**Kick-off memo: window cleaning robot**

Many households have framed windows whose outside they can't reach safely. We want a twin-pad robot that clings to the pane, walks over it, sprays its own water and wipes. We plan 60,000 a year.

We are an injection moulder with an assembly line for small appliances. Our largest press closes with 200 tonnes. The line has no skilled fitters: nothing may need adjusting by hand, and each unit must pass its electrical test before the housing is closed.

**Use**
- It must hold and climb on upright glass. Count on a friction of 0.5 dry and 0.35 damp.
- It must wipe right up to the frame.
- It carries 30 g of water and must spray in any pose. Allow another 60 g for the hanging cord.
- The pads should turn at 60 rpm or more off the glass.
- A pad that jams against a frame may see 2 N m. This must do no damage.
- The user changes the cloths without tools.

**Limits**
- At most 330 x 165 x 100 mm, cloths included, so that it fits narrow panes and closes behind shutters.
- At most 1.4 kg without water and cord.

**Supply**
- The adapter is fixed: 24 V, 3.75 A, with a 5.5 x 2.5 mm barrel plug that locks on an M8 x 0.75 thread. The rated input is 80 W.

**Safety**
- If the mains fails, the robot must sound an alarm and stay on the glass, dry or damp, for at least 15 minutes.
- A safety line must reach at least 3.5 m to a fixed point indoors.

**Cost**
- The aim is a factory cost of 45 euros, without the adapter.

## Design

**1. What the glass asks for**

I take 1.1 kg for the robot, 30 g of water and 60 g of cord: 11.7 N. Three cases size the design.
- Mains failure: friction on both pads must carry 11.7 N on damp glass.
- Wiping: a pad turns against its own grip.
- Climbing: one pad grips while the body swings about it. With the body level, its weight acts 75 mm from that pad: 11.7 N x 0.075 m = 0.88 N m.

**2. Pad size follows from the mains failure**

Air drawn through each cloth makes the pad a leaky suction cup. The pads are 145 mm across and seal at a radius of about 59 mm. At 3000 Pa each is pressed on with 3000 x π x 0.059² = 33 N. On the battery I expect 1900 Pa, or about 42 N on both pads. Damp friction then gives 0.35 x 42 = 14.7 N, 1.25 times the weight.

A 120 mm pad would seal at about 46.5 mm. At the same 1900 Pa, two would hold 0.35 x 26 = 9.1 N and slide off. With the pads 150 mm apart, 5 mm stays between them and the length is 295 mm. The shell's ends have a radius of 69.5 mm, so the cloth meets the frame 3 mm before the shell does.

**3. One fan between the pads**

A fan for each pad would keep one pad holding when the other leaks. It would also need a second motor and driver, and room above the pad where the drive sits. The cost aim decides for one fan in the middle, with a flat duct to both pads. The price is that a large leak at one pad weakens both. Even at 3000 Pa one pad alone holds only 0.35 x 33 = 11.6 N on damp glass, just under the weight. That stays open: the stronger fan of section 11 must be sized for such a leak too.

The closed impeller is 64 mm across. At 25,000 rpm its tip runs at 84 m/s, and 1.2 x 84² = 8.5 kPa. The 3 kPa planned for wiping is about a third of that, which leaves room for leakage flow; climbing asks for more, as section 11 shows. The motor needs 0.014 N m, or 37 W at the shaft, and is rated at 50 W. Air leaves by 30 slots in the flanks of the hump.

**4. A flat drive of 180:1**

Wiping takes 0.5 x 33 N x 0.06 m, about 1.0 N m, and 0.03 N m for the seal. A standing motor with an in-line gearbox is about 47 + 25 = 72 mm high. Under the 100 mm limit, only about 66 mm is left between the duct cover and the shell. So a brushed 395 motor lies flat and drives a worm.

The motor gives 0.013 N m and runs at 12,000 rpm unloaded. At an estimated efficiency of 0.56, the ratio must exceed 1.03 / (0.013 x 0.56) = 141. For 60 rpm it may not exceed 200. A worm wheel of 44 teeth and spur gears of 11 and 45 give 180: 1.3 N m and 67 rpm.

- **Worm:** brass, with its own ball bearing. A jam puts about 30 N along it, which the motor's bearings would otherwise take.
- **Worm wheel:** acetal, moulded round a sintered steel pinion.
- **Output gear:** PA6-GF30. At 2 N m a tooth takes 2 / 0.0225 = 89 N, or about 89 / (7 x 1 x 0.35) = 36 MPa.
- **Shaft:** 8 mm stainless steel in two flanged bronze bushes. Two flats drive a sintered steel hub in the wheel.

The current limit of 1.2 A caps the pad's torque at about 2 N m. There is no brake or encoder: the worm and the shorted motor hold, and a gyroscope and the motor current give feedback. That saves cost.

**5. Suction past a turning wheel**

An acetal slip ring runs on each wheel, pressed by 4 mm foam squeezed to 3 mm. The ring's area of 616 mm² at 8 kPa gives 5 N, enough to follow the wheel with little drag. An O-ring seals each gear case where it passes through the duct cover.

**6. Cloths that come off by hand**

The cloth is a bonnet on an acetal ring with six latches. Acetal lets the latches flex repeatedly. Twelve pointed lugs on the wheel fall between 48 pointed dogs on the ring, so the user needn't line anything up. Ribs on the ring grip the cloth's backing.

**7. Water without a pump**

A pump would add a motor and hoses. A piezo mesh disc of 16 mm sprays straight at open glass beside the nose pad. A felt wick along the tank's floor should feed it in any pose. The welded tank lies beside the fan and the nose gear case. A 3 mm drain in the chassis lets spilt water out.

**8. No lead to the shell**

The lamp and button boards stand on the gear lids, and the jack stands in a cradle on the chassis. Every lead plugs into the main board and none crosses a turning joint. The wired chassis can be tested, and the shell then comes down over it.

The battery is a bought 14.8 V, 650 mAh pack: 9.6 Wh / 25 W = 23 minutes before losses.

**9. How the pieces are made**

- Chassis and top shell: ABS, moulded singly. About 350 cm² at 0.4 t/cm² needs 140 t; two in one mould would need 280 t. Even at a minute a shot, 60,000 a year take each mould only 1000 hours. A slide on each side of the shell's mould forms the exhaust slots.
- Gear cases and lids: PA6-GF30, with bush and bearing seats moulded to size, so nothing is adjusted.
- Impeller and shroud: PC-ABS, moulded, welded and balanced by machine on their own motor.
- Worms, impeller hub and output shafts: turned. Pinions and wheel hubs: sintered.
- Gaskets, foams, felts and label: die cut.
- Bought: motors, bearings, bushes, battery, atomiser, buzzer, jack, connectors, screws, rope and carabiner.

**10. Assembly and service**

1. Build each gear unit: bushes and pin, motor with worm and bearing, output gear, idler, grease, lid.
2. Fit the fan motor to its housing, press on the impeller and balance it.
3. Lay the gasket on the chassis; screw down duct cover, fan and gear units.
4. Fit atomiser, tank, battery and jack.
5. Screw on the three boards, plug in the leads and test.
6. Lower the shell, drive six screws from below and tighten the jack's nut.
7. Fit seals and wheels, pull the knotted rope up through the tail and knot it again above, then fit cloths, filler plug, label and carabiner.

For service, take off the cloths, untie the rope's lower knot, take out the six screws and the jack's nut, and the shell lifts off past the filler plug's soft tab, with no lead attached.

**11. Check against the brief**

- Size: met, 295 x 145 x 90 mm, or about 300 mm long where slack rope hangs over the tail. The adapter's plug stands upright in its jack and isn't drawn; whether it stays under 100 mm is to be checked. Plug and bent cable have 100 - 66 = 34 mm above the jack's nut; if they need more, the jack must lie flat.
- Mass: about 1.1 kg estimated; to be weighed.
- Holding after a mains failure: 1.8 times the weight dry and 1.25 damp by calculation; the 1900 Pa is to be tested. Over a street I want the 2 that vacuum lifting asks for; for that the stronger fan and denser cloth named under climbing must give 1900 x 2 / 1.25 = 3040 Pa on the battery, from the same 25 W.
- Holding time: about 20 minutes by calculation from a full, new battery at room temperature, after losses. For a cold or aged one the 15 minutes aren't shown; its capacity must be worked out, and the pack enlarged if it falls short. The controller must refuse to start when less than 15 minutes' charge is left; that check isn't in the model yet.
- Climbing: missed if one pad grips alone. Dry, it resists 16.5 N or 1.0 N m, but the level body asks for 11.7 N and 0.88 N m at once: (11.7 / 16.5)² + (0.88 / 1.0)² = 1.28, above 1, so the body must climb steeper. Damp, its 0.35 x 33 = 11.6 N falls just short of the weight. How far the wiping pad helps or hinders is to be tested. The suction must reach 3000 x √1.28 x 0.5 / 0.35 = 4850 Pa damp, eased to 3400 Pa dry to spare the pad drives. Without a scroll the impeller gives at most about half of its 8.5 kPa, so this takes a fan of higher pressure at the same power as well as a denser cloth; whether the two reach it is to be tested. Even then the level body only just holds, so the controller keeps it at 45° or steeper and lets it climb in a zigzag: with 0.35 x 33 x 4850 / 3000 = 18.7 N and 1.12 N m of damp grip, (11.7 / 18.7)² + (0.62 / 1.12)² = 0.70, a reserve of 1.2 times.
- Wiping to the frame: missed in the corners, elsewhere to be tested. Along the sides and at the nose the cloth meets the frame first, but its edge is rounded: with an even pile of 5 mm it would lie flat on the glass only up to 6 mm from the frame. So the pile under the edge is up to 7 mm long and cut level, and the cloth lies flat up to 1 mm from the frame. At the side the pile stays short, for the pads are only 5 mm apart. How well the long pile wipes, and what drag it adds, is to be tested. Looped round the tail's edge, the 3.2 mm rope could touch before the cloth, which stands out only 3 mm. It therefore leaves the tail upward, held by a stopper knot under its hole and a second knot above. As drawn, the lower knot clears the turning cloth by 2.7 mm, and by 1.4 mm when slack lets it sink; whether knots tied by hand keep that, and whether slack rope falls between tail and frame, is to be tested. Round pads leave about 30 mm, measured diagonally, in each corner; I ask the buyer whether that may stay.
- Water: met by calculation. The tank holds about 32 ml to the brim, of which the felt's fibres take some 0.5 ml; 5.5 mm shorter, it would hold 30 ml and have no reserve. How much the felt keeps back is to be measured. Spraying in any pose is to be tested.
- Pad speed: 67 rpm by calculation from the motor's unloaded speed; what the drag of gears and seal takes from it is to be tested.
- Jam at 2 N m: the output gear's 36 MPa is about a third of what moist PA6-GF30 bears, some 100 MPa. The motor's momentum in a sudden jam, which the current limit doesn't catch, is still to be worked out; repeated jams are to be tested. The worm wheel has plain helical teeth, so contact is nearly a point and wear needs a life test.
- Rated input of 80 W: met by calculation with one pad driven, 24 V x (2.1 + 0.7 + 0.07 A) = 69 W; not yet shown with both. Both are driven while the body swings, and at wiping load and full voltage that would be 86 W. On the glass the controller therefore runs both at 0.7 of full voltage, which costs speed: 24 V x (2.1 + 0.7 x 1.4 + 0.07 A) = 76 W. The suction for climbing raises wiping to 1.15 N m and each pad motor to 0.78 A: 24 V x (2.1 + 0.7 x 1.56 + 0.07 A) = 78 W. That leaves 2 W for the electronics, on estimated currents, and is to be measured; if it comes out above 80 W, the controller must lower the pads' voltage further.
- Adapter plug: met in size; only about 2 mm of thread, nearly three turns, stands above the jack's nut, so the lock's hold is to be tested.
- Cloth change without tools: met; the latch force, some 30 to 35 N, is to be tested.
- Alarm: a buzzer stands on the main board, below the exhaust slots; whether it is heard over the fan is to be tested. Its 85 dB at 10 cm is only 65 dB at 1 m, before shell and pane; if that is too faint, a louder buzzer must go in.
- Safety line: met in length, 4 m of rope; its strength in a fall is still to be worked out.
- Press and test before closing: met, with 140 t of 200 t and no lead to the shell.
- Hand adjustment: none in drives and fan, but open for the rope, whose clearance hangs on hand-tied knots. A fixture must set them, or stops that unscrew for service replace them.
- Cost: not costed; the sum against 45 euros must be done before release. One fan, brushed motors without encoders, no pump and moulded seats serve it.

Two more weak spots stay open. The worm isn't fully self-locking, so a loaded pad may creep; if the shorted motor doesn't prevent that, the worm needs a smaller lead angle. The button pauses the pads but leaves the fan running; there is no emergency stop, which a risk assessment must settle before release, and the rope is the last safeguard. Rope, carabiner and their fixing in the tail must therefore be sized and drop-tested for the longest fall the rope allows.

The model that follows has neither the stronger fan nor the denser cloth yet, nor a rope, carabiner and tail sized for the fall. I won't release it until the robot holds and climbs on damp glass with the stronger fan and the denser cloth, the battery check works and the rope has caught its fall.

design.py (build123d, millimetres) builds the pieces and their assembly, and ends with product, the parts list, where each made piece names the folder of its shop programs. Its other words: bodies: what moves as one, the first standing still; joins: how the copies of a body hold; joints: a tree, each at 0 in the pose drawn; stops: copies that meet at the end of a range; couples: gears, screws, belts and cables; followers: pushed along until they touch; cables: drawn only; order: each copy with the way it comes from, and how far; show: about six seconds of the product at work; stands: false if it is held, hung or bolted down; mounted: what a wall, door or bench holds; yearly: how many are made in a year; spec: the ratings, loads, sizes and flows of such a product; drives: what moves each axis; tools: tool points with their payload. Part 1 of 3:

FILE: design.py
"""Twin-pad window cleaning robot with a side spray tank. The glass is z = 0 and the nose points to +y."""
import functools
from math import acos, asin, atan2, cos, degrees, pi, radians, sin, tan

from build123d import *


# ---------------------------------------------------------------- Outline and skin
PAD_Y = 75  # each pad's axis from the middle
END_R, BLEND_R, WAIST = 69.5, 120, 62  # round ends, their blend into the waist, half width at the waist
WALL = 2.2
SEAM_Z, STEP_Z, EAVES_Z = 33, 47.5, 56  # the shell's lower edge, its ledge, the foot of its chamfer
SIDE = [(SEAM_Z, 0), (STEP_Z - 1, 0.4), (STEP_Z + 0.3, 1.6), (EAVES_Z, 2.8), (EAVES_Z + 40, 42.8)]  # height, inset
DOME_Z, DOME_RX, DOME_RY = 88.5, 118, 400  # crown, and its radii across and along
SHOULDER_Z, FLANK_X, FLANK_R, FLANK_LEAN, COVE_R = 62.2, 38.5, 280, 14, 9
FIELD_Z, FIELD_TILT = 75.3, 5.7  # plane of the two end fields: height in the middle, fall
FIELD_START, FIELD_HALF, FIELD_SPREAD, FIELD_CORNER, FIELD_LEAN = 60.5, 19, 20, 7, 14
VENT_HALF, VENT_FOOT, VENT_TOP, VENT_END, VENT_DEPTH = 49, 69.5, 81.3, 76.4, 1.1
SLOTS, SLOT_PITCH, SLOT_W, SLOT_H = 15, 4.5, 2, 5
WINDOW_BACK, WINDOW_CORNER, WINDOW_FRONT, WINDOW_NARROW, WINDOW_WIDE, WINDOW_T = 71, 107, 112.7, 15.4, 24.8, 1.2
LAMP_Y, LAMP_PITCH, LAMP_D = 96, 11, 4
EYE_X, EYE_Y, EYE_W, EYE_H = 4.5, 78.5, 17.5, 11  # patch over the infrared receiver
LABEL_Y, LABEL_W, LABEL_H, LABEL_T = 68, 36, 12, 0.25
DISH_Z, CAP_D, CAP_Z, CAP_DISC_D, CAP_STEM_D = 85.8, 34.5, 90, 32, 8
CROWN_D, CROWN_FOOT_D, CROWN_Z = 39.5, 43, 89.7  # raised ring in which the cap lies
BUTTON_Y, BUTTON_D, BEZEL_D, BEZEL_Z, BEZEL_HOLE, BUTTON_TOP = -89.5, 11, 18, 65.4, 14.3, 69.3
JACK_Y, JACK_SEAT_Z, JACK_PANEL = -119, 64.1, 3.5
JACK_BODY, JACK_SHOULDER_T, JACK_WIRE_Z = (9, 8), 2, 46.6  # across and over its flats
PANEL_NUT_D, PANEL_NUT_PITCH, PANEL_NUT_AF, PANEL_NUT_T = 8, 0.75, 10, 2
ROPE_Y, ROPE_HOLE, ROPE_D, ROPE_SCOOP, LEDGE_Z = -136.3, 6, 3.2, 12, 48.6
NOTCH_W, NOTCH_H, NOTCH_Y = 12, 6, 131.5  # in both ends of the chassis
FILLER_X, FILLER_Y0, FILLER_Y1, FILLER_R = -43.8, -4.5, 30.5, 5.5  # cut-out for the tank

# ---------------------------------------------------------------- Chassis and air way
BASE_Z, SHEET = 19.5, 2  # underside of the chassis; wall of the inner mouldings
FLOOR_Z = BASE_Z + SHEET
LAP = 3  # height of the lap between chassis and shell
PILOT, CLEAR, BOSS_D = 2.2, 3.2, 6.2  # for 2.9 tapping screws
SMALL_PILOT, SMALL_CLEAR, SMALL_BOSS_D = 1.65, 2.4, 4.6  # for 2.2 tapping screws
TOWERS = [(sx * 36.5, sy * 120.5) for sx in (1, -1) for sy in (1, -1)] + [(52, -18.5), (-52, -18.5)]
TOWER_Z = 49
DUCT_R, DUCT_WALL, DUCT_Z, PORT_D = 21, 2.4, 29, 40
COVER_Z, COVER_R, GASKET_T, GASKET_W = 30, 26, 1.5, 3.5
DECK_Z = COVER_Z + SHEET
COVER_SCREWS = [(-28.5, 8), (-13, 27)]  # from the pad's axis
# The seal's foam is semi-closed EPDM of 8 kPa at most when squeezed by a quarter, as here: it presses with 5 N and drags with 0.03 N m
SEAL_IN, SEAL_OUT, SEAL_FOAM_T, SLIP_T = 22.5, 26.5, 4, 2.5
SEAL_GAP = 1.4  # between the groove's ribs and the wheel, which suction lifts and the gait tilts
O_RING_T, O_RING_SEAT = 2, 1.55  # cord, and depth of its seat
SENSOR_AT, PIPE_TOP, PIPE_D, PIPE_SEAT = (-16, 41), 55.5, 7.6, 4.3  # standpipe from the duct to the pressure sensor
SENSOR_H, TUBE_BORE, TUBE_D, TUBE_L = 3.5, 2.5, 4.5, 6

# ---------------------------------------------------------------- Pads
PAD_R, PILE, HEM_R = 72.5, 5, 57
FLANGE_T, FLANGE_IN, FLANGE_R, COLLAR_T = 2.5, 50, 69, 1.3  # the flange stretches the cloth by 2 %
GRIPS, GRIP_H, GRIP_SPAN = 36, 1.2, (51.5, 61.5)  # sharp ribs that bite into the cloth's backing; the land outside them seals
WHEEL_R, WHEEL_FACE_Z, WHEEL_RIM_Z, HUB_Z, HUB_BOSS_D, SHAFT_FOOT = 54, 14, 16, 18.2, 18.8, 10.5
HUB_D, HUB_TIP_D, HUB_RIB_W, HUB_FOOT, HUB_TOP, HUB_LIP, HUB_MOUTH, HUB_HOLE, HUB_PLAY = 11.6, 15.4, 2.4, 8.5, 17, 1.2, 9.6, 4.4, 0.08  # steel hub in the wheel
LATCHES, LATCH_W, LATCH_TOP, CATCH = 6, 8, 17.6, 0.5  # the ring takes some 35 N to push on and 30 N to pull off
LUGS, LUG_W, DOGS, DOG_T, DOG_GAP, DOG_FLANK, DOG_POINT = 12, 1.5, 48, 1.7, 1.7, 2.2, 2.3  # pointed lugs fall between the ring's pointed dogs at any angle
FLANGE_Z = PILE + FLANGE_T

# ---------------------------------------------------------------- Pad drive: worm 1:44, spur gears 11:45, 180 in all
MODULE, BACKLASH = 0.8, 0.1  # worm and its wheel
SPUR_MODULE, SPUR_BACKLASH, SHIFT = 1, 0.1, 0.35  # backlash on each gear
GEAR_TEETH, PINION_TEETH, WHEEL_TEETH, WORM_D = 45, 11, 44, 7
WORM_ANGLE = degrees(asin(MODULE / WORM_D))
WHEEL_MODULE = MODULE / cos(radians(WORM_ANGLE))
WORM_LEAD = pi * WHEEL_MODULE
WHEEL_LEAD = WHEEL_TEETH * WORM_LEAD / tan(radians(WORM_ANGLE))
IDLER_ANGLE, IDLER_R = 47, SPUR_MODULE * (GEAR_TEETH + PINION_TEETH) / 2
IDLER = IDLER_X, IDLER_Y = IDLER_R * cos(radians(IDLER_ANGLE)), IDLER_R * sin(radians(IDLER_ANGLE))
WORM_X, WORM_Z = IDLER_X + (WORM_D + WHEEL_TEETH * WHEEL_MODULE) / 2, 45.5
GEAR_Z, GEAR_W, GEAR_HUB_D, WHEEL_W, PINION_L, IDLER_BORE = 35, 7, 13.4, 5.4, 13.6, 4.1
GATE_R, GATE_PAD_D = 10.5, 2.6  # the output gear is gated on a pad under its web, clear of the thrust faces
WHEEL_FOOT, IDLER_STOP_Z = WORM_Z - WHEEL_W / 2 - GEAR_Z, GEAR_Z + PINION_L + 0.4  # the idler has 0.5 of end float
MOTOR_D, MOTOR_L, MOTOR_SHAFT_L, MOTOR_BOSS_D, MOTOR_SCREW_X, MOTOR_TAB_X = 27.7, 47, 12, 10, 8, 9.1  # 395 frame
MOTOR_Y, MOTOR_WALL, WORM_Y = 0.5, 2.2, 3.5
WORM_HUB_D, WORM_HUB_L, WORM_END, WORM_NECK_D, WORM_SHOULDER, WORM_L = 4.8, 12, 22, 4.2, 27, 31.4  # lengths from the hub's end
WORM_GAP, WORM_BORE, WORM_DRILL = 0.6, 2.28, 2.15  # width of the thread's root; pressed on the 2.3 motor shaft
WORM_BORE_L = MOTOR_Y + MOTOR_SHAFT_L - WORM_Y  # the shaft bottoms in it, and the armature then floats in the middle of its end play
BEARING, JOURNAL_D, BEARING_Y = (3, 7, 3), 3.005, WORM_Y + WORM_SHOULDER  # ball bearing 683, which takes the worm's thrust both ways
CLIP_D, CLIP_T, CLIP_GROOVE_D = 4.5, 0.5, 1.9  # DIN 6799 1.9
PILLAR_Y, PILLAR_W, PILLAR_SLOT, CHAMBER_END, CHAMBER_HALF = 29, 11, 5.6, 35.4, 11.2
SPLIT_Z, CEILING_Z, GEAR_ROOM_R, WHEEL_ROOM_R = 42.5, 52.7, 23.9, 19.3
LID_SCREWS = [(-22.3, 18.7), (0, -29), (WORM_X + 16.4, 21)]
CASE_SCREWS = [(-29.5, -17), (-4, 32), (WORM_X + 17.6, 7)]
EAR_T, SPIGOT_D, SPIGOT_Z, LOWER_BUSH_Z, UPPER_BUSH_Z = 2.5, 16, 23.5, DECK_Z + SHEET, 47.4
BUSH, LOWER_BUSH_L, UPPER_BUSH_L, BUSH_FLANGE, SHIM = (8, 12), 12, 8, (16, 2), (14, 0.5)
BUSH_SEAT, BUSH_LEAD, PIN_SEAT, PIN_PILOT = 11.91, 4, 3.96, 4.06  # moulded to size; the lid slips over the pin and bears its other end
GEAR_HUB = LOWER_BUSH_Z + BUSH_FLANGE[1] + SHIM[1], UPPER_BUSH_Z - BUSH_FLANGE[1] - SHIM[1] - 0.3  # between two steel washers, with 0.3 of end float
SHAFT_D, SHAFT_TOP, SHAFT_FLATS, SHAFT_TAP_L, FLAT_Z = 7.96, 52.8, 6, 10, HUB_TOP + 0.5  # in bushes of 8
PIN_D, PIN_L, PIN_Z, PIN_BOSS_D = 4, 22, 31, 6.6

# ---------------------------------------------------------------- Fan
IMPELLER_R, EYE_R, BLADES, BLADE_SWEEP, BLADE_T = 32, 13, 9, 60, (1.1, 1.35)
SHROUD_Z, BLADE_Z, IMPELLER_Z, IMPELLER_T, BALANCE_H = 35, 36.1, 43.5, 1.6, 0.9
BLADE_DIRECTOR, BLADE_DIRECTOR_T = 0.3, (0.2, 0.55)  # energy director on each blade, drawn as it stands under the horn
IMPELLER_HUB, IMPELLER_HUB_D, IMPELLER_BORE = (41, 47.5), 7, 3.98  # brass, pressed on the shaft up to its shoulder
FAN_R, FAN_CEILING, FAN_SEAT_Z, FAN_MOTOR_PCD, FAN_SHAFT_D, FAN_EAR_T = 38, 47, 51.5, 24, 4, 3
FAN_SCREWS = [(sx * 34.5, sy * 24.5) for sx in (1, -1) for sy in (1, -1)]
FAN_WASHER, GUARD_R, GUARD_Z, GUARD_W = (9, 0.8), 17.2, 65, 28  # the guards stand between the motor's bell and the plugs

# ---------------------------------------------------------------- Sprayer and battery
TANK_X, TANK_W, TANK_Y0, TANK_Y1, TANK_WALL = -48.2, 19, -4.2, 84.5, 2.2  # holds 32 ml
TANK_Z, TANK_SEAM_Z, TANK_TOP, NECK_Z, TANK_EAR_T = 25.7, 44, 56, 59, 3
TANK_SCREWS = [(TANK_X, TANK_Y0 - 5), (TANK_X, TANK_Y1 + 5)]
TONGUE, DIRECTOR = 1.5, 0.4  # the halves are drawn as they stand under the horn, which melts the energy director and closes the seam
FILL_AT, FILL_D, TETHER_AT, TETHER_D, TETHER_HEAD = (-50.8, 6), 8, (-50.8, 23), 4.6, 5.6
HINGE_Y, HINGE_W, HINGE_T = 16.5, 4, 1.2  # where the plug folds back
BREATHER_AT, BREATHER_D, VENT_PATCH, DRAIN_AT, DRAIN_D = (TANK_X, 38), 2, (8, 0.3), (-52, 26), 3
NOZZLE_Y, DISC_D, DISC_T, NOZZLE_D, SEAT_T, SEAT_SQUEEZE = 8, 16, 1, 9, 2, 0.4
OUTLET_D, WICK, STUB_D, STUB_L = 7.2, (14.5, 84.2, 2), 7.6, 6  # felt leads water from any corner of the tank to the mesh
DISC_Z, STUB_Z, TANK_MID = (FLOOR_Z + TANK_Z - DISC_T) / 2, (FLOOR_Z + TANK_Z) / 2, (TANK_Y0 + TANK_Y1) / 2
BATTERY_AT, BATTERY, BATTERY_Z, CUSHION = (46.5, -70.5), (22, 55, 30), 23.5, (18, 26, 3)
BATTERY_ROOM, CRADLE_Z = 2, 35  # on each side, for the pack's tolerance and swelling; foam fills it

# ---------------------------------------------------------------- Boards
BOARD, BOARD_Z, BOARD_T, BOARD_HOLE_D = (64, 96), 60.5, 1.6, 36
BOARD_SCREWS = [(sx * 17, sy * 28) for sx in (1, -1) for sy in (1, -1)]
BOARD_PINS, BOARD_PIN_HOLE = [(-19.5, 21.5), (19.5, -21.5)], 2.6  # they lead the board down before the sensor meets its pipe
BUZZER_AT, BUZZER_D, BUZZER_H, BUZZER_PITCH = (25, 0), 12, 9.5, 7.6
SMALL_BOARD_Y, SMALL_BOARD_Z, SMALL_BOARD_T, SMALL_SCREW_X = 86, 57.6, 1.2, 18  # lamp and button board each stand on a gear lid
LAMP_BOARD, LAMP_PADS = (44, 30), (10.5, -12.5)
BUTTON_BOARD, BUTTON_PADS = (44, 22), (4, 8.5)
SWITCH_H, SWITCH_TRAVEL, BUTTON_PLAY = 4.3, 0.25, 0.5  # the play keeps the ring from holding the switch down
PH, XH = (2, 4.5, 6, 0.5, 0.75), (2.5, 5.75, 7, 0.64, 0.95)  # JST series: pitch, depth, height, pin, hole
SOCKET_Y, PLUG_PROUD = 42, 2
SOCKETS = {"supply": (XH, 4, -9, -1), "battery": (XH, 3, 22, -1), "fan": (XH, 4, -4.5, 1), "nose motor": (PH, 2, 22.5, 1), "tail motor": (PH, 2, -22.5, -1),
           "atomiser": (PH, 2, -26.5, 1), "button": (PH, 2, 4, -1), "lamps": (PH, 6, 10.5, 1)}  # series, ways, x, end of the board

CARABINER_AT, CARABINER_TURN, CARABINER_L, CARABINER_R, CARABINER_WIRE = (-110, 0.5), -35, 28, (12, 8), 3.4

FIELD = Plane((0, 0, FIELD_Z), (1, 0, 0), (0, sin(radians(FIELD_TILT)), cos(radians(FIELD_TILT))))
HALF_TURN = Rot(0, 0, 180)
ENDS = [Pos(0, PAD_Y), HALF_TURN * Pos(0, PAD_Y)]  # nose, tail
UP, DOWN = (Align.CENTER, Align.CENTER, Align.MIN), (Align.CENTER, Align.CENTER, Align.MAX)
CUT = Mode.SUBTRACT


# ================================================================ Features that many pieces share
def both_ends(places):
    return [(s * x, s * (PAD_Y + y)) for s in (1, -1) for x, y in places]


def post(at, root, tip, d, draft=1.0):
    """A round boss or core pin from height root to height tip, d across at its tip."""
    high = abs(tip - root)
    base = Plane((*at, root), z_dir=(0, 0, tip - root))
    return Solid.make_cone(d / 2 + high * tan(radians(draft)), d / 2, high, base) if draft else Solid.make_cylinder(d / 2, high, base)


def block(at, size, root, tip, draft=1.0, corner=0.0, turn=0.0):
    """A rib, pad or pocket from height root to height tip, of that size at its root."""
    with BuildSketch(Plane((*at, root), z_dir=(0, 0, tip - root), x_dir=(cos(radians(turn)), sin(radians(turn)), 0))) as plan:
        RectangleRounded(*size, corner) if corner else Rectangle(*size)
    way = Vector(0, 0, tip - root)
    return Solid.extrude_taper(plan.sketch.face(), way, draft) if draft else Solid.extrude(plan.sketch.face(), way)


def turned(*section):
    """A body of revolution about z, from (radius, height) corners."""
    return Solid.revolve(Face(Wire.make_polygon([(r, 0, z) for r, z in section])), 360, Axis.Z)


def track(root, tip, r, draft=0.0):
    """The duct's plan: a slot from pad axis to pad axis, of radius r at its root."""
    return Solid.make_loft([(Plane.XY.offset(z) * Rot(0, 0, 90) * stadium(r - abs(z - root) * tan(radians(draft)))).outer_wire() for z in (root, tip)], ruled=True)


def stadium(r):
    with BuildSketch() as plan:
        SlotCenterToCenter(2 * PAD_Y, 2 * r)
    return plan.sketch.face()


def teeth(count, module, backlash, shift=0.0, helix=0.0):
    """An involute gear's outline, 20 degrees, with a tooth on +x."""
    r, pressure = module * count / 2 / cos(radians(helix)), radians(20)
    base, tip, root = r * cos(pressure), r + module * (1 + shift), r - module * (1.25 - shift)
    start, inv = max(base, root), lambda a: tan(a) - a
    half = lambda rho: (pi / 2 + 2 * shift * tan(pressure)) / count - backlash / 2 / r + inv(pressure) - inv(acos(base / max(rho, base)))
    at = lambda rho, k, side: Vector(rho, 0).rotate(Axis.Z, degrees(2 * pi * k / count + side * half(rho)))
    edges = []
    for k in range(count):
        for side in (-1, 1):
            edges.append(Edge.make_three_point_arc(*(at(rho, k, side) for rho in (start, (start + tip) / 2, tip))))
            if start > root:
                edges.append(Edge.make_line(at(root, k, side), at(start, k, side)))
        edges += [Edge.make_line(at(tip, k, -1), at(tip, k, 1)), Edge.make_line(at(root, k, 1), at(root, k + 1, -1))]
    return Face(Wire(edges))


def seat(at, mouth, floor, d, lead_in=0.5, angle=30):
    """A moulded seat for a bush or pin, with a lead-in at its mouth."""
    return [post(at, mouth, floor, d, 0), post(at, mouth, mouth + (lead_in if floor > mouth else -lead_in), d, angle)]


# ================================================================ The skin
def outline(z, inset):
    """The waisted plan of the body at one height."""
    reach = WAIST - END_R + BLEND_R
    waist_r = (reach**2 + PAD_Y**2 - BLEND_R**2) / (2 * (BLEND_R - reach))
    turn, blend, end = atan2(PAD_Y, reach + waist_r), BLEND_R - inset, END_R - inset
    x, y = END_R - BLEND_R + blend * cos(turn), PAD_Y - blend * sin(turn)
    with BuildSketch(Plane.XY.offset(z)) as plan:
        with BuildLine():
            for s in (1, -1):
                ThreePointArc((s * x, -y), (s * (WAIST - inset), 0), (s * x, y))
                RadiusArc((s * x, s * y), (s * end, s * PAD_Y), -blend)
                ThreePointArc((end, s * PAD_Y), (0, s * (PAD_Y + end)), (-end, s * PAD_Y))
                RadiusArc((-s * end, s * PAD_Y), (-s * x, s * y), -blend)
        make_face()
    return plan.sketch.face().outer_wire()


def waisted(*levels):
    return Solid.make_loft([outline(z, inset) for z, inset in levels], ruled=True)


def dome(under):
    axis, r, half = Axis((0, 0, DOME_Z - DOME_RY), (1, 0, 0)), DOME_RX - under, 85
    edge = DOME_Z - DOME_RX + (r**2 - half**2) ** 0.5
    with BuildSketch(Plane.XZ) as arch:
        with BuildLine():
            ThreePointArc((-half, edge), (0, DOME_Z - under), (half, edge))
            Polyline((half, edge), (half, -20), (-half, -20), (-half, edge))
        make_face()
    return Solid.revolve(arch.sketch.face(), 60, axis).rotate(axis, -30)


def cove(under):
    """The hollow beside the hump: shoulder, cove and flank."""
    floor, foot, axis = SHOULDER_Z - under, FLANK_X - 0.8 * under, Axis((FLANK_X + FLANK_R, 0, 0), (0, 0, 1))
    with BuildSketch(Plane.XZ) as section:
        Polygon((foot, floor), (foot + 70, floor), (foot + 70, floor + 40), (foot - 40 * tan(radians(FLANK_LEAN)), floor + 40), align=None)
        fillet(section.vertices().group_by(Axis.Y)[0].sort_by(Axis.X)[0], COVE_R + under)
    return Solid.revolve(section.sketch.face(), 60, axis).rotate(axis, -30)


def end_field(under):
    """The trapezoid hollow at nose and tail."""
    deep, long, spread = 24, 120, radians(FIELD_SPREAD)
    grow = 0.8 * under + deep * tan(radians(FIELD_LEAN))
    start, half = FIELD_START - grow, FIELD_HALF + grow * (1 / cos(spread) - tan(spread))
    far = half + long * tan(spread)
    with BuildPart() as hollow:
        with BuildSketch(Plane(FIELD.offset(deep - under).origin, (-1, 0, 0), -FIELD.z_dir)) as plan:
            Polygon((-half, start), (half, start), (far, start + long), (-far, start + long), align=None)
            fillet(plan.vertices(), FIELD_CORNER + grow)
        extrude(amount=deep, taper=FIELD_LEAN)
        fillet(hollow.faces().sort_by(Axis.Z)[0].edges(), 1.5 + under)
    return hollow.part


@functools.cache
def skin(under=0.0):
    """The shell's outer body, or the surface that lies so far under it."""
    with BuildPart() as side:
        add(waisted(*[(z - under * (0.42 if k else 1), inset + under) for k, (z, inset) in enumerate(SIDE)]))
        if not under:
            for level, blend in zip(SIDE[1:4], (1, 1, 1.5)):
                fillet(side.edges().filter_by_position(Axis.Z, level[0] - 0.01, level[0] + 0.01), blend)
    with BuildPart() as top:
        add(dome(under))
        for hollow, blend in ((end_field(under), 3.5), (cove(under), 1.5)):
            before = top.part
            add(hollow, mode=CUT)
            if not under:
                fillet(new_edges(before, hollow, combined=top.part), blend)
        split(bisect_by=Plane.YZ)
        split(bisect_by=Plane.ZX)
        mirror(about=Plane.YZ)
        mirror(about=Plane.ZX)
        add(side.part, mode=Mode.INTERSECT)
    return top.part


def window_plan(grow):
    back, corner = WINDOW_BACK - grow, WINDOW_CORNER + grow
    with BuildSketch() as plan:
        with BuildLine():
            Polyline((-WINDOW_WIDE - 1.3 * grow, corner), (-WINDOW_NARROW - 0.8 * grow, back), (WINDOW_NARROW + 0.8 * grow, back), (WINDOW_WIDE + 1.3 * grow, corner))
            ThreePointArc((WINDOW_WIDE + 1.3 * grow, corner), (0, WINDOW_FRONT + grow), (-WINDOW_WIDE - 1.3 * grow, corner))
        make_face()
        fillet(plan.vertices(), 1.6)
    return plan.sketch.face()


@functools.cache
def vents():
    """The long recess in one flank, with its row of exhaust slots."""
    with BuildPart() as vent:
        with BuildSketch(Plane.YZ.offset(25)) as recess:
            with BuildLine():
                Polyline((-VENT_HALF, VENT_END), (-VENT_HALF, VENT_FOOT), (VENT_HALF, VENT_FOOT), (VENT_HALF, VENT_END))
                ThreePointArc((VENT_HALF, VENT_END), (0, VENT_TOP), (-VENT_HALF, VENT_END))
            make_face()
            fillet(recess.vertices(), 1)
        extrude(amount=80)
        add(cove(VENT_DEPTH), mode=Mode.INTERSECT)
        with BuildSketch(Plane.YZ.offset(28)):
            ys = [(k - (SLOTS - 1) / 2) * SLOT_PITCH for k in range(SLOTS)]
            with Locations([(y, VENT_TOP - (VENT_TOP - VENT_END) * (y / VENT_HALF) ** 2 - 0.8 - SLOT_H / 2) for y in ys]):
                Rectangle(SLOT_W, SLOT_H)
        extrude(amount=14)
    return vent.part


@functools.cache
def shell_outside():
    """The skin with the seats and openings that are seen from above."""
    with BuildPart() as crown:
        add(turned((0, DISH_Z), (CROWN_FOOT_D / 2, DISH_Z), (CROWN_D / 2, CROWN_Z), (0, CROWN_Z)))
        fillet(crown.faces().sort_by(Axis.Z)[-1].edges(), 1)
    with BuildPart() as shell:
        add(skin())
        add(crown.part)
        add(post((0, 0), CAP_Z, DISH_Z, CAP_D + 0.1), mode=CUT)
        add(post((0, 0), DISH_Z + 1, DISH_Z - 4, CAP_STEM_D + 0.1, 0), mode=CUT)
        extrude(FIELD.offset(-WINDOW_T) * window_plan(0.2), 3, dir=(0, 0, 1), mode=CUT)
        extrude(FIELD.offset(-4) * window_plan(-2.2), 6, dir=(0, 0, 1), mode=CUT)
        add(post((0, BUTTON_Y), BEZEL_Z + 4, BEZEL_Z, BEZEL_D + 0.2), mode=CUT)
        add(post((0, BUTTON_Y), BEZEL_Z + 1, BEZEL_Z - 4, BEZEL_HOLE, 0), mode=CUT)
        add(post((0, JACK_Y), JACK_SEAT_Z - 2, JACK_SEAT_Z, 12, 10))
        add(post((0, JACK_Y), JACK_SEAT_Z + 1, JACK_SEAT_Z - 5, PANEL_NUT_D + 0.2), mode=CUT)
        add(block((0, ROPE_Y - 11), (ROPE_SCOOP, 30), LEDGE_Z, 70, -2, ROPE_SCOOP / 2 - 0.1), mode=CUT)
        add(post((0, ROPE_Y), LEDGE_Z + 1, SEAM_Z + 1, ROPE_HOLE, 0.6), mode=CUT)
        add(block((FILLER_X - 15, (FILLER_Y0 + FILLER_Y1) / 2), (30, FILLER_Y1 - FILLER_Y0), LEDGE_Z, 70, -1, FILLER_R), mode=CUT)
    return shell.part


@functools.cache
def shell_room():
    """The room under the shell, less the bosses, ribs and linings that hang into it."""
    panel, under = JACK_SEAT_Z - JACK_PANEL, DISH_Z - WALL
    with BuildPart() as room:
        add(skin(WALL))
        add([post(at, 80, TOWER_Z, BOSS_D) for at in TOWERS], mode=CUT)
        for x, y in TOWERS:  # a rib ties each boss to the side wall
            turn = atan2(y - min(max(y, -PAD_Y), PAD_Y), x)
            add(block((x + 7 * cos(turn), y + 7 * sin(turn)), (12, 1.5), 66, TOWER_Z + 1.5, 0.7, turn=degrees(turn)), mode=CUT)
        add([post(at, TOWER_Z - 1, SHOULDER_Z - WALL, PILOT, 0.6) for at in TOWERS])
        add(turned((0, under), (CAP_D / 2 + 1.6, under), (CAP_D / 2 + 2.6, DISH_Z + 4), (0, DISH_Z + 4)), mode=CUT)
        guard = turned((GUARD_R - 0.2, under), (GUARD_R, GUARD_Z), (GUARD_R + 1, GUARD_Z), (GUARD_R + 1.2, under))
        add(guard & block((0, 0), (GUARD_W, 50), under, GUARD_Z - 1), mode=CUT)
        add(post((0, BUTTON_Y), 70, BEZEL_Z - WALL, BEZEL_D + 3, 5), mode=CUT)
        add(post((0, JACK_Y), 66, panel, 12.5, 5), mode=CUT)
        add(post((0, JACK_Y), panel, panel + 0.7, PANEL_NUT_D + 0.1, 35))  # lead-in for the jack
        add(block((0, ROPE_Y - 11), (ROPE_SCOOP + 2 * WALL, 30 + 2 * WALL), LEDGE_Z - WALL, 70, -2, ROPE_SCOOP / 2 + WALL - 0.1), mode=CUT)
        add(post((0, ROPE_Y), LEDGE_Z, SEAM_Z + LAP + 0.2, ROPE_HOLE + 4), mode=CUT)
        add(block((0, ROPE_Y - 7), (4, 7), LEDGE_Z, SEAM_Z + LAP + 0.2), mode=CUT)
        for y in (-9, 9):  # ribs that press on the battery's cushion
            add(block((BATTERY_AT[0], BATTERY_AT[1] + y), (CUSHION[0] - 2, 1.8), 80, BATTERY_Z + BATTERY[2] + 2, 0.6), mode=CUT)
        add(waisted((SEAM_Z - 1, 1.1), (SEAM_Z + LAP, 1.2)))
    return room.part


def make_top_shell():
    with BuildPart() as shell:
        add(shell_outside())
        add(shell_room(), mode=CUT)
        add([vents(), HALF_TURN * vents()], mode=CUT)
    return shell.part


def make_window():
    with BuildPart() as window:
        extrude(window_plan(0), WINDOW_T, dir=(0, 0, 1))
        with BuildSketch():
            with Locations((0, LAMP_Y)), GridLocations(LAMP_PITCH, 1, 3, 1):
                Circle(LAMP_D / 2 + 0.05)
        extrude(amount=WINDOW_T, mode=CUT)
        add(block((EYE_X, EYE_Y), (EYE_W, EYE_H), WINDOW_T + 1, WINDOW_T - 0.15, 0, 1), mode=CUT)  # polished for the receiver
    return window.part


def make_light_guide():
    with BuildPart() as guide:
        add(block((0, 0), (2 * LAMP_PITCH + 7, 7), 0, -1.5, 2, 3))
        for k in (-1, 0, 1):
            add(post((k * LAMP_PITCH, 0), 0, WINDOW_T, LAMP_D - 0.05))
            add(post((k * LAMP_PITCH, 0), -1.5, -4, 2.6, 3))
    return guide.part


def make_cap_rim():
    r, high = CAP_D / 2, CAP_Z - DISH_Z
    with BuildPart() as rim:
        add(turned((r, 0), (r - 0.15, high), (CAP_DISC_D / 2 + 0.1, high), (CAP_DISC_D / 2 + 0.1, high - 1), (0, high - 1), (0, high - 2.5), (r - 1.6, high - 2.5), (r - 1.5, 0)))
        fillet(rim.faces().sort_by(Axis.Z)[-1].outer_wire().edges(), 0.6)
        add(post((0, 0), high - 2.5, -WALL, CAP_STEM_D - 0.06, 0.5))
        add(post((0, 0), -WALL, high - 2.5, CAP_STEM_D - 3), mode=CUT)
    return rim.part


def make_cap_disc():
    with BuildPart() as disc:
        Cylinder(CAP_DISC_D / 2, 1, align=UP)
    return disc.part


def make_label():
    with BuildPart() as label:
        with BuildSketch():
            RectangleRounded(LABEL_W, LABEL_H, 1)
        extrude(amount=LABEL_T)
    return label.part


def make_button_ring():
    bore, sleeve = BUTTON_D / 2 + 0.25, BEZEL_HOLE / 2 - 0.05
    with BuildPart() as ring:
        add(turned((bore + 0.1, -1), (sleeve, -1), (sleeve, 0), (BEZEL_D / 2, 0), (BEZEL_D / 2 - 0.1, 2.9), (bore, 2.9)))
        fillet(ring.faces().sort_by(Axis.Z)[-1].outer_wire().edges(), 1.2)
    return ring.part


def make_button():
    """Stands on the switch's plunger, at z = 0."""
    foot = SMALL_BOARD_Z + SMALL_BOARD_T + SWITCH_H
    r, brim, top = BUTTON_D / 2, BEZEL_Z - 1 - BUTTON_PLAY - foot, BUTTON_TOP - foot
    with BuildPart() as button:
        add(turned((0, 0), (1.2, 0), (1.3, top - 1.5), (r - 1.5, top - 1.5), (r - 1.4, brim - 1), (r + 1.2, brim - 1), (r + 1.2, brim), (r, brim), (r - 0.1, top), (0, top)))
        fillet(button.faces().sort_by(Axis.Z)[-1].edges(), 0.8)
    return button.part


# ================================================================ Chassis and air way
def end_notches():
    return [block((0, s * (NOTCH_Y + 10)), (NOTCH_W + 0.4, 20), BASE_Z - 1, BASE_Z + NOTCH_H, 2) for s in (1, -1)]


def rope_hole():
    return post((0, ROPE_Y), BASE_Z + NOTCH_H - 1, SEAM_Z + LAP, ROPE_HOLE, 0.6)


def battery_cradle():
    width, length = (size + 2 * BATTERY_ROOM for size in BATTERY[:2])
    with BuildPart() as cradle:
        add(block(BATTERY_AT, (width + 3.2, length + 3.2), FLOOR_Z, CRADLE_Z, 0.6, 4.5))
        add([block(BATTERY_AT, (width + 0.2, length + 0.2), CRADLE_Z, FLOOR_Z, 0.6, 3), block(BATTERY_AT, (width + 1.2, length + 1.2), CRADLE_Z, CRADLE_Z - 1.2, 30, 3.5)], mode=CUT)
        add([block((-x + 3, -PAD_Y - y), (6, 9), FLOOR_Z, CRADLE_Z + 1, -1) for x, y in (CASE_SCREWS[0], COVER_SCREWS[0])], mode=CUT)  # it leaves room for two screw posts
    return cradle.part


def jack_cradle():
    """Holds the wired jack upright and by its flats, while the shell comes down over it and its nut is tightened."""
    top, (width, length) = JACK_SEAT_Z - JACK_PANEL - JACK_SHOULDER_T - 0.2, JACK_BODY
    with BuildPart() as cradle:
        add(block((0, JACK_Y), (width + 4.4, length + 4.4), FLOOR_Z, top, 0.6, 2.5))
        add([block((0, JACK_Y), (width + 0.4, length + 0.4), top, FLOOR_Z, 0.6, 1), block((0, JACK_Y), (width + 1.2, length + 1.2), top, top - 0.9, 30, 1.4)], mode=CUT)
        add(block((width / 2 + 1, JACK_Y), (5, 5.8), top + 1, JACK_WIRE_Z - 2), mode=CUT)
    return cradle.part


def make_chassis():
    tall = [(at, SPLIT_Z - EAR_T) for at in both_ends(CASE_SCREWS)] + [(at, TANK_SEAM_Z - TANK_EAR_T) for at in TANK_SCREWS]
    low = FAN_SCREWS + both_ends(COVER_SCREWS)
    roof, top, rib = BASE_Z + NOTCH_H, SEAM_Z + LAP - 0.3, WHEEL_FACE_Z + SEAL_GAP
    with BuildPart() as room:
        add(waisted((FLOOR_Z, 2.8), (top + 1, 2.5)))
        for s in (1, -1):
            add(block((0, s * (NOTCH_Y + 10)), (NOTCH_W + 2 * SHEET + 0.4, 20 + 2 * SHEET), BASE_Z, roof + SHEET, 2), mode=CUT)
        add(post((0, ROPE_Y), roof, SEAM_Z + LAP, ROPE_HOLE + 3.4), mode=CUT)
        add(block((0, ROPE_Y - 7), (4, 7), roof, top - 0.5), mode=CUT)
    with BuildPart() as chassis:
        add(waisted((BASE_Z, 0.8), (SEAM_Z, 0.3)))
        fillet(chassis.faces().sort_by(Axis.Z)[0].edges(), 1.2)
        add(waisted((SEAM_Z, 1.3), (top, 1.45)))
        add(room.part, mode=CUT)
        add([*end_notches(), rope_hole()], mode=CUT)
        # Suction duct, ports and seal grooves
        add(track(FLOOR_Z, DUCT_Z, DUCT_R + DUCT_WALL + 0.1, 0.7) - track(DUCT_Z, FLOOR_Z, DUCT_R, 0.7))
        for end in ENDS:
            add(end * turned((PORT_D / 2, BASE_Z), (PORT_D / 2 + 0.2, rib), (SEAL_IN - 0.35, rib), (SEAL_IN - 0.25, BASE_Z)))
            guard = turned((SEAL_OUT + 0.25, BASE_Z), (SEAL_OUT + 0.35, rib), (SEAL_OUT + 1.8, rib), (SEAL_OUT + 1.9, BASE_Z))
            add(end * (guard - block((0, 0), (70, 4.6), rib - 1, rib + 3.2)))
            add(end * post((0, 0), BASE_Z, FLOOR_Z + 1, PORT_D - 0.1), mode=CUT)
        # Screw towers and posts
        add([post(at, FLOOR_Z, TOWER_Z, 9.8, 0.7) for at in TOWERS])
        add([post(at, BASE_Z - 1, TOWER_Z - WALL, 6.4, 0.7) for at in TOWERS], mode=CUT)
        add([post(at, TOWER_Z - 3, TOWER_Z + 1, CLEAR, 0) for at in TOWERS], mode=CUT)
        add([post(at, FLOOR_Z, z, BOSS_D, 0.7) for at, z in tall] + [post(at, FLOOR_Z, COVER_Z, BOSS_D) for at in low])
        add([post(at, z + 1, z - 8.5, PILOT, 0.6) for at, z in tall] + [post(at, COVER_Z + 1, FLOOR_Z, PILOT, 0.6) for at in low], mode=CUT)
        add([post(at, BASE_Z - 1, z - 10.5, 3, 0.7) for at, z in tall], mode=CUT)
        # Atomiser nest, drain for spilt water and cradles
        nozzle = (TANK_X, NOZZLE_Y)
        add(post(nozzle, FLOOR_Z, TANK_Z - 0.7, DISC_D + 2.8) - post(nozzle, TANK_Z, FLOOR_Z, DISC_D + 0.4) - block((TANK_X + 9, NOZZLE_Y), (6, 5.5), FLOOR_Z, TANK_Z, 0))
        add([post(nozzle, BASE_Z - 0.5, FLOOR_Z, NOZZLE_D, 25), post(DRAIN_AT, BASE_Z - 0.5, FLOOR_Z, DRAIN_D, 3)], mode=CUT)
        add([battery_cradle(), jack_cradle()])
    return chassis.part


def make_duct_gasket():
    with BuildPart() as gasket:
        with BuildSketch():
            SlotCenterToCenter(2 * PAD_Y, 2 * (DUCT_R + GASKET_W), rotation=90)
            SlotCenterToCenter(2 * PAD_Y, 2 * DUCT_R, rotation=90, mode=CUT)
        extrude(amount=GASKET_T)
    return gasket.part


def make_duct_cover():
    screws = FAN_SCREWS + both_ends(COVER_SCREWS)
    with BuildPart() as cover:
        with BuildSketch(Plane.XY.offset(COVER_Z)):
            SlotCenterToCenter(2 * PAD_Y, 2 * COVER_R, rotation=90)
            Circle(FAN_R)
            for x, y in screws:
                inward = Vector(-x, -y if (x, y) in FAN_SCREWS else min(max(y, -PAD_Y), PAD_Y) - y).normalized()
                with Locations(Vector(x, y) + inward * 3):
                    SlotCenterToCenter(6, 7, rotation=degrees(atan2(inward.Y, inward.X)))
            with Locations(screws):
                Circle(CLEAR / 2, mode=CUT)
        extrude(amount=SHEET)
        add(track(COVER_Z, DUCT_Z - 1.5, DUCT_R - 0.2, 3) - track(DUCT_Z - 1.5, COVER_Z, DUCT_R - 1.5, 3))  # lip that finds the duct
        add(turned((FAN_R - 3.6, DECK_Z), (FAN_R - 2.2, DECK_Z), (FAN_R - 2.4, DECK_Z + 1), (FAN_R - 3.5, DECK_Z + 1)))  # pilot for the fan housing
        add(post((0, 0), DECK_Z, SHROUD_Z - 0.3, 2 * EYE_R - 1.1))  # inlet, which runs inside the impeller's eye
        add(post((0, 0), COVER_Z - 1, SHROUD_Z, 2 * EYE_R - 3.6, 5), mode=CUT)
        for end in ENDS:  # seat of the O-ring 16 x 2
            add(end * post((0, 0), COVER_Z, COVER_Z - 1.4, SPIGOT_D + 8, 10))
            add(end * post((0, 0), DECK_Z + 1, DECK_Z - O_RING_SEAT, SPIGOT_D + 2.6 * O_RING_T, 0), mode=CUT)
            add(end * post((0, 0), DECK_Z, COVER_Z - 2, SPIGOT_D + 0.4, 0), mode=CUT)
            add(end * post(IDLER, COVER_Z, DECK_Z, PIN_BOSS_D + 0.5, 0), mode=CUT)  # clocks the gear case
        add(post(SENSOR_AT, DECK_Z, PIPE_TOP, PIPE_D, 0.6))
        add([post(SENSOR_AT, COVER_Z - 1, PIPE_TOP - TUBE_L, 3.2, 0.6), post(SENSOR_AT, PIPE_TOP, PIPE_TOP - TUBE_L, PIPE_SEAT, 0.6), post(SENSOR_AT, PIPE_TOP, PIPE_TOP - 1.8, PIPE_SEAT, 30)], mode=CUT)
    return cover.part


def make_seal_foam():
    with BuildPart() as foam:
        Cylinder(SEAL_OUT, SEAL_FOAM_T, align=UP)
        Cylinder(SEAL_IN, SEAL_FOAM_T, align=UP, mode=CUT)
    return foam.part


def make_slip_ring():
    with BuildPart() as ring:
        with BuildSketch():
            Circle(SEAL_OUT)
            Rectangle(2 * SEAL_OUT + 4, 4)  # two keys keep it from turning
            Circle(SEAL_IN, mode=CUT)
        extrude(amount=SLIP_T)
    return ring.part


def make_sensor_tube():
    """A sleeve on the sensor's nipple, which seals in the standpipe."""
    with BuildPart() as tube:
        Cylinder(TUBE_D / 2, TUBE_L, align=UP)
        Cylinder(TUBE_BORE / 2, TUBE_L, align=UP, mode=CUT)
    return tube.part


# ================================================================ Fan
def fan_housing_outside():
    top = FAN_CEILING + SHEET
    return turned((0, DECK_Z), (FAN_R, DECK_Z), (FAN_R - 0.8, top), (19.5, top), (18.5, FAN_SEAT_Z), (0, FAN_SEAT_Z))


def make_fan_housing():
    top = FAN_CEILING + SHEET
    with BuildPart() as housing:
        add(fan_housing_outside())
        add(turned((0, DECK_Z), (0, FAN_SEAT_Z), (6.05, FAN_SEAT_Z), (6.05, FAN_SEAT_Z - SHEET), (17, FAN_SEAT_Z - SHEET), (18, FAN_CEILING), (FAN_R - 2.7, FAN_CEILING), (FAN_R - SHEET, DECK_Z)), mode=CUT)
        for turn in (0, 60, 90, 120, 240, 270, 300):  # outlets; none toward the tank
            add(Rot(0, 0, turn) * block((FAN_R - 1, 0), (10, 30 if turn == 0 else 14), DECK_Z - 1, FAN_CEILING - 2, 3), mode=CUT)
        with BuildSketch(Plane.XY.offset(DECK_Z)):
            for x, y in FAN_SCREWS:
                with Locations(Vector(x, y) * 0.93):
                    SlotCenterToCenter(6, 7, rotation=degrees(atan2(y, x)))
            Circle(FAN_R - 1, mode=CUT)
            with Locations(FAN_SCREWS):
                Circle(CLEAR / 2, mode=CUT)
        extrude(amount=FAN_EAR_T)
        with Locations((0, 0, FAN_SEAT_Z)), PolarLocations(FAN_MOTOR_PCD / 2, 3):
            Cylinder(1.7, 2 * SHEET + 1, mode=CUT)
        add([post(at, top, BOARD_Z, BOSS_D) for at in BOARD_SCREWS])
        add([post(at, BOARD_Z + 1, top, PILOT, 0.6) for at in BOARD_SCREWS], mode=CUT)
        add([Pos(*at) * turned((0, top), (1.4, top), (BOARD_PIN_HOLE / 2 - 0.1, BOARD_Z), (1, BOARD_Z + 5.5), (0.5, BOARD_Z + 7), (0, BOARD_Z + 7)) for at in BOARD_PINS])
    return housing.part


def blade(thick):
    """One backward-curved blade, seen along the axis."""
    inner, outer = EYE_R + 1.5, IMPELLER_R - 1.8
    at = lambda r, part: Vector(r, 0).rotate(Axis.Z, -BLADE_SWEEP * part)
    with BuildSketch() as plan:
        SlotArc(Edge.make_three_point_arc(at(inner, 0), at((inner + outer) / 2, 0.6), at(outer, 1)), thick)
    return plan.sketch.face()


def make_impeller():
    low, high = IMPELLER_HUB
    back, edge, r = IMPELLER_Z + IMPELLER_T, BLADE_Z + BLADE_DIRECTOR, IMPELLER_R
    with BuildPart() as impeller:
        add(post((0, 0), IMPELLER_Z, back, 2 * r, 0))
        add([post((0, 0), IMPELLER_Z, z, IMPELLER_HUB_D + 3.6, 3) for z in (low + 0.5, high - 0.5)])
        add(turned((r - 2.9, back), (r - 2.8, back + BALANCE_H), (r - 1.4, back + BALANCE_H), (r - 1.3, back)))  # rim that the balancing machine trims
        with PolarLocations(0, BLADES):
            for heights, thicknesses in (((edge, IMPELLER_Z), BLADE_T), ((BLADE_Z, edge), BLADE_DIRECTOR_T)):
                add(Solid.make_loft([(Pos(0, 0, z) * blade(thick)).outer_wire() for z, thick in zip(heights, thicknesses)], ruled=True))
        add(post((0, 0), low, high, IMPELLER_HUB_D, 0), mode=CUT)
    return impeller.part


def make_impeller_hub():
    """Knurled; the impeller is moulded round it."""
    low, high = IMPELLER_HUB
    with BuildPart() as hub:
        add(post((0, 0), low, high, IMPELLER_HUB_D, 0))
        add([post((0, 0), low, high, IMPELLER_BORE, 0), post((0, 0), high, high - 0.2, IMPELLER_BORE, 45)], mode=CUT)
    return hub.part


def make_impeller_shroud():
    top = SHROUD_Z + IMPELLER_T
    with BuildPart() as shroud:
        add(turned((EYE_R, top), (IMPELLER_R, top), (IMPELLER_R, SHROUD_Z), (EYE_R + 1.4, SHROUD_Z), (EYE_R + 1.3, DECK_Z + 0.8), (EYE_R + 0.1, DECK_Z + 0.8)))
        with BuildSketch(Plane.XY.offset(BLADE_Z)):  # grooves that fit the blades, and centre the shroud for welding
            with PolarLocations(0, BLADES):
                add(blade(BLADE_T[0] + 0.02))
        extrude(amount=1, mode=CUT)
    return shroud.part


# ================================================================ Pad drive
def chamber(z, grow, narrow):
    """The plan of the worm's chamber."""
    x0, x1 = IDLER_X - 4, WORM_X + CHAMBER_HALF + grow - narrow
    y0, y1 = MOTOR_Y + MOTOR_WALL - grow * MOTOR_WALL / SHEET + narrow, CHAMBER_END + grow - narrow
    with BuildSketch(Plane.XY.offset(z)) as plan:
        Polygon((x0, y0), (x1, y0), (x1, y1), (x0, y1), align=None)
        near, far = plan.vertices().group_by(Axis.X)[-1].sort_by(Axis.Y)
        fillet(near, 1 + grow / 4 - narrow)
        fillet(plan.vertices().sort_by_distance(far)[0], 4 + grow - narrow)
    return plan.sketch.face().outer_wire()


def gear_room(root, tip, grow):
    """The rooms of output gear, worm wheel and worm, grown by so much; they narrow from root to tip."""
    narrow = abs(tip - root) * tan(radians(1))
    rooms = [post((0, 0), root, tip, 2 * (GEAR_ROOM_R + grow - narrow)), post(IDLER, root, tip, 2 * (WHEEL_ROOM_R + grow - narrow))]
    return Solid.make_loft([chamber(root, grow, 0), chamber(tip, grow, narrow)], ruled=True).fuse(*rooms).clean()


def along_worm(y):
    """A place on the worm's axis, with z along it."""
    return Pos(WORM_X, y, WORM_Z) * Rot(-90, 0, 0)


def motor_seat(reach=32):
    """The flat face for the motor, with the holes for its screws and the fork into which its boss is laid."""
    r, high = MOTOR_BOSS_D / 2 + 0.05, CEILING_Z - WORM_Z
    with BuildPart() as face:
        with Locations(Plane.XZ.offset(-MOTOR_Y).shift_origin((WORM_X, MOTOR_Y, WORM_Z)) * Location()):
            Box(MOTOR_D + 0.6, 32, reach, align=UP)
        with BuildSketch(Plane.XZ.offset(-MOTOR_Y).shift_origin((WORM_X, MOTOR_Y, WORM_Z))):
            Polygon((-r, 0), (r, 0), (r, high - 1.5), (r + 0.8, high), (-r - 0.8, high), (-r, high - 1.5), align=None)
            Circle(r)
            with GridLocations(2 * MOTOR_SCREW_X, 1, 2, 1):
                Circle(1.4)
        extrude(amount=-MOTOR_WALL - 1)
    return face.part

def pillar(root, tip, end, play):
    """One half of the housing of the worm's bearing, with a shoulder at each side of the outer ring."""
    r, slot, far = BEARING[1] / 2, PILLAR_SLOT / 2, BEARING[2] + play
    with BuildPart() as half:
        add(block((WORM_X, (PILLAR_Y + end) / 2), (PILLAR_W, end - PILLAR_Y), root, tip, 0.6))
        add(post(IDLER, tip, root, 2 * WHEEL_ROOM_R - 0.6, 0.6), mode=CUT)
        add(along_worm(BEARING_Y) * turned((0, -3), (slot, -3), (slot, -play), (r, -play), (r, far), (slot, far), (slot, CHAMBER_END - BEARING_Y), (0, CHAMBER_END - BEARING_Y)), mode=CUT)
    return half.part


def pillar_core(face, depth):
    return block((WORM_X + 0.3, (PILLAR_Y + CHAMBER_END + SHEET) / 2), (PILLAR_W - 4.4, CHAMBER_END - PILLAR_Y - SHEET), face, face + depth, 1, 1)


def ears(places, root, tip, width):
    """Lugs that reach from the case's wall to these screws."""
    turns = [0 if x > WORM_X else atan2(y, x) for x, y in places]
    return [block((x - 3.5 * cos(a), y - 3.5 * sin(a)), (width + 7, width), root, tip, 1, width / 2 - 0.1, degrees(a)) for (x, y), a in zip(places, turns)]


def make_gear_case():
    floor = DECK_Z + SHEET
    with BuildPart() as case:
        add(gear_room(SPLIT_Z, DECK_Z, SHEET))
        add(ears(CASE_SCREWS, SPLIT_Z, SPLIT_Z - EAR_T, 7.4))
        add([post(at, SPLIT_Z, DECK_Z, BOSS_D + 0.6) for at in LID_SCREWS])
        add(block((WORM_X, MOTOR_Y), (2 * CHAMBER_HALF + 2, 2), SPLIT_Z, DECK_Z))
        add(gear_room(SPLIT_Z, floor, 0), mode=CUT)
        add(block((WORM_X, MOTOR_Y + MOTOR_WALL / 2 - 0.25), (2 * CHAMBER_HALF + 2, MOTOR_WALL + 0.5), SPLIT_Z, CEILING_Z - 0.2, 0.6))
        add([pillar(floor, WORM_Z, CHAMBER_END - 0.1, 0.025), block((WORM_X, CHAMBER_END), (PILLAR_W - 1, 1.2), floor, SPLIT_Z)])
        add([post(at, SPLIT_Z, SPLIT_Z + 1, 4.6, 3) for at in LID_SCREWS])  # pilots for the lid
        add([post((0, 0), DECK_Z, SPIGOT_Z + 0.8, SPIGOT_D - 0.2, 0.6), post((0, 0), SPIGOT_Z + 0.8, SPIGOT_Z, SPIGOT_D - 1.1, 29)])
        add([post(IDLER, floor, GEAR_Z - 0.1, 8, 10), post(IDLER, DECK_Z, PIN_Z - 1.2, PIN_BOSS_D)])
        add([*seat((0, 0), LOWER_BUSH_Z, SPIGOT_Z, BUSH_SEAT, BUSH_LEAD, 4), *seat(IDLER, GEAR_Z - 0.1, PIN_Z, PIN_SEAT), pillar_core(DECK_Z, 8)], mode=CUT)
        add([post(at, SPLIT_Z + 2, DECK_Z + 1.5, PILOT, 0.6) for at in LID_SCREWS] + [post(at, SPLIT_Z + 1, SPLIT_Z - 4, CLEAR, 0) for at in CASE_SCREWS], mode=CUT)
        add(motor_seat(), mode=CUT)
    return case.part


def lid_notch():
    """Where the case's motor wall passes through the lid's wall."""
    return block((WORM_X, MOTOR_Y), (2 * CHAMBER_HALF + 2.4, 2 * MOTOR_WALL + 1), SPLIT_Z - 1, CEILING_Z, 0.6)


def make_gear_lid():
    top, posts = CEILING_Z + SHEET, [(s * SMALL_SCREW_X, SMALL_BOARD_Y - PAD_Y) for s in (1, -1)]
    with BuildPart() as lid:
        add(gear_room(SPLIT_Z, top, SHEET))
        add(ears(LID_SCREWS, SPLIT_Z, SPLIT_Z + 2.8, 7.2))
        add([gear_room(SPLIT_Z, CEILING_Z, 0), lid_notch()], mode=CUT)
        add([post((0, 0), CEILING_Z, UPPER_BUSH_Z, BUSH_FLANGE[0]), post(IDLER, CEILING_Z, IDLER_STOP_Z, 8), pillar(CEILING_Z, WORM_Z + 0.1, CHAMBER_END + 0.5, 0.2)])
        add([post(at, top, SMALL_BOARD_Z, SMALL_BOSS_D) for at in posts] + [post(at, CEILING_Z, SMALL_BOARD_Z - 7.2, SMALL_BOSS_D) for at in posts])
        add([*seat((0, 0), UPPER_BUSH_Z, top - 1.1, BUSH_SEAT), *seat(IDLER, IDLER_STOP_Z, PIN_Z + PIN_L + 0.4, PIN_PILOT, 0.8), pillar_core(top, -3.7)], mode=CUT)
        add([post(at, SMALL_BOARD_Z + 1, SMALL_BOARD_Z - 6, SMALL_PILOT, 0.6) for at in posts], mode=CUT)
        add([post(at, SPLIT_Z - 1, SPLIT_Z + 1.2, 4.8, 0) for at in LID_SCREWS] + [post(at, SPLIT_Z, SPLIT_Z + 4, CLEAR, 0) for at in LID_SCREWS], mode=CUT)
    return lid.part


def make_output_gear():
    """Moulded round the knurl of its shaft."""
    rim, web, hub = SPUR_MODULE * GEAR_TEETH / 2 - 4.2, (GEAR_W - 2.4) / 2, [z - GEAR_Z for z in GEAR_HUB]
    with BuildPart() as gear:
        extrude(teeth(GEAR_TEETH, SPUR_MODULE, SPUR_BACKLASH, -SHIFT), GEAR_W, dir=(0, 0, 1))
        for face, floor in ((0, web), (GEAR_W, GEAR_W - web)):
            add(turned((0, face), (0, floor), (rim - 0.2, floor), (rim, face)), mode=CUT)
        add([post((0, 0), GEAR_W / 2, z, GEAR_HUB_D, 2) for z in hub])
        add(post((GATE_R, 0), web, 0, GATE_PAD_D, 3))
        add(post((0, 0), *hub, SHAFT_D, 0), mode=CUT)
    return gear.part


def pinion_outline():
    return teeth(PINION_TEETH, SPUR_MODULE, SPUR_BACKLASH, SHIFT)


def make_pinion():
    """Oil-soaked, so that it is its own bearing on the pin."""
    with BuildPart() as pinion:
        extrude(pinion_outline(), PINION_L, dir=(0, 0, 1))
        add([post((0, 0), 0, PINION_L, IDLER_BORE, 0), post((0, 0), 0, 0.4, IDLER_BORE, 45)], mode=CUT)
    return pinion.part


def make_idler_gear():
    """The worm wheel, moulded round the upper end of the pinion's teeth."""
    twist, top = 180 * WHEEL_W / WHEEL_LEAD, WHEEL_FOOT + WHEEL_W
    hub, rim = SPUR_MODULE * PINION_TEETH / 2 + 2.9, WHEEL_MODULE * WHEEL_TEETH / 2 - 3.2
    outline = teeth(WHEEL_TEETH, MODULE, BACKLASH, helix=WORM_ANGLE).outer_wire()
    with BuildPart() as gear:
        add(Solid.make_loft([Pos(0, 0, z) * Rot(0, 0, turn - IDLER_ANGLE) * outline for z, turn in ((WHEEL_FOOT, -twist), (top, twist))], ruled=True))
        for face, floor in ((WHEEL_FOOT, WHEEL_FOOT + 1.5), (top, top - 1.5)):
            add(turned((hub, face), (hub + 0.2, floor), (rim - 0.2, floor), (rim, face)), mode=CUT)
        extrude(pinion_outline(), PINION_L, dir=(0, 0, 1), mode=CUT)
    return gear.part


def make_worm():
    """Along z from its hub; single start, right hand."""
    tip, root, hub, neck, journal = WORM_D / 2 + MODULE, WORM_D / 2 - 1.25 * MODULE, WORM_HUB_D / 2, WORM_NECK_D / 2, JOURNAL_D / 2
    start, flare, clip = WORM_HUB_L - WORM_LEAD, WORM_GAP / 2 + (tip + 0.1 - root) * tan(radians(20)), WORM_SHOULDER + BEARING[2]
    with BuildPart() as groove:
        with BuildSketch(Plane.XZ):
            Polygon((root, -WORM_GAP / 2), (tip + 0.1, -flare), (tip + 0.1, flare), (root, WORM_GAP / 2), align=None)
        sweep(path=Edge.make_helix(WORM_LEAD, WORM_LEAD, root), is_frenet=True)
    with BuildPart() as worm:
        add(turned((0, 0), (hub, 0), (hub, WORM_HUB_L), (tip, WORM_HUB_L), (tip, WORM_END), (neck, WORM_END), (neck, WORM_SHOULDER), (journal, WORM_SHOULDER), (journal, WORM_L - 0.3), (journal - 0.3, WORM_L), (0, WORM_L)))
        add(turned((CLIP_GROOVE_D / 2, clip), (neck, clip), (neck, clip + CLIP_T + 0.05), (CLIP_GROOVE_D / 2, clip + CLIP_T + 0.05)), mode=CUT)
        for k in range(6):
            add(Pos(0, 0, start + k * WORM_LEAD) * groove.part, mode=CUT)
        add([post((0, 0), 0, WORM_BORE_L, WORM_DRILL, 0), post((0, 0), 0, WORM_BORE_L - 0.5, WORM_BORE, 0), post((0, 0), 0, 0.3, WORM_BORE, 45)], mode=CUT)
    return worm.part


def make_output_shaft():
    """Knurled under the gear."""
    with BuildPart() as shaft:
        add(post((0, 0), SHAFT_FOOT, SHAFT_TOP, SHAFT_D, 0))
        chamfer(shaft.edges().filter_by(GeomType.CIRCLE), 0.4)
        with PolarLocations(SHAFT_FLATS / 2 + 2, 2):
            add(block((0, 0), (4, 10), SHAFT_FOOT - 1, FLAT_Z, 0), mode=CUT)
        add([post((0, 0), SHAFT_FOOT, SHAFT_FOOT + SHAFT_TAP_L, 4, 0), post((0, 0), SHAFT_FOOT, SHAFT_FOOT + SHAFT_TAP_L + 2.5, 3.3, 0)], mode=CUT)  # M4
    return shaft.part
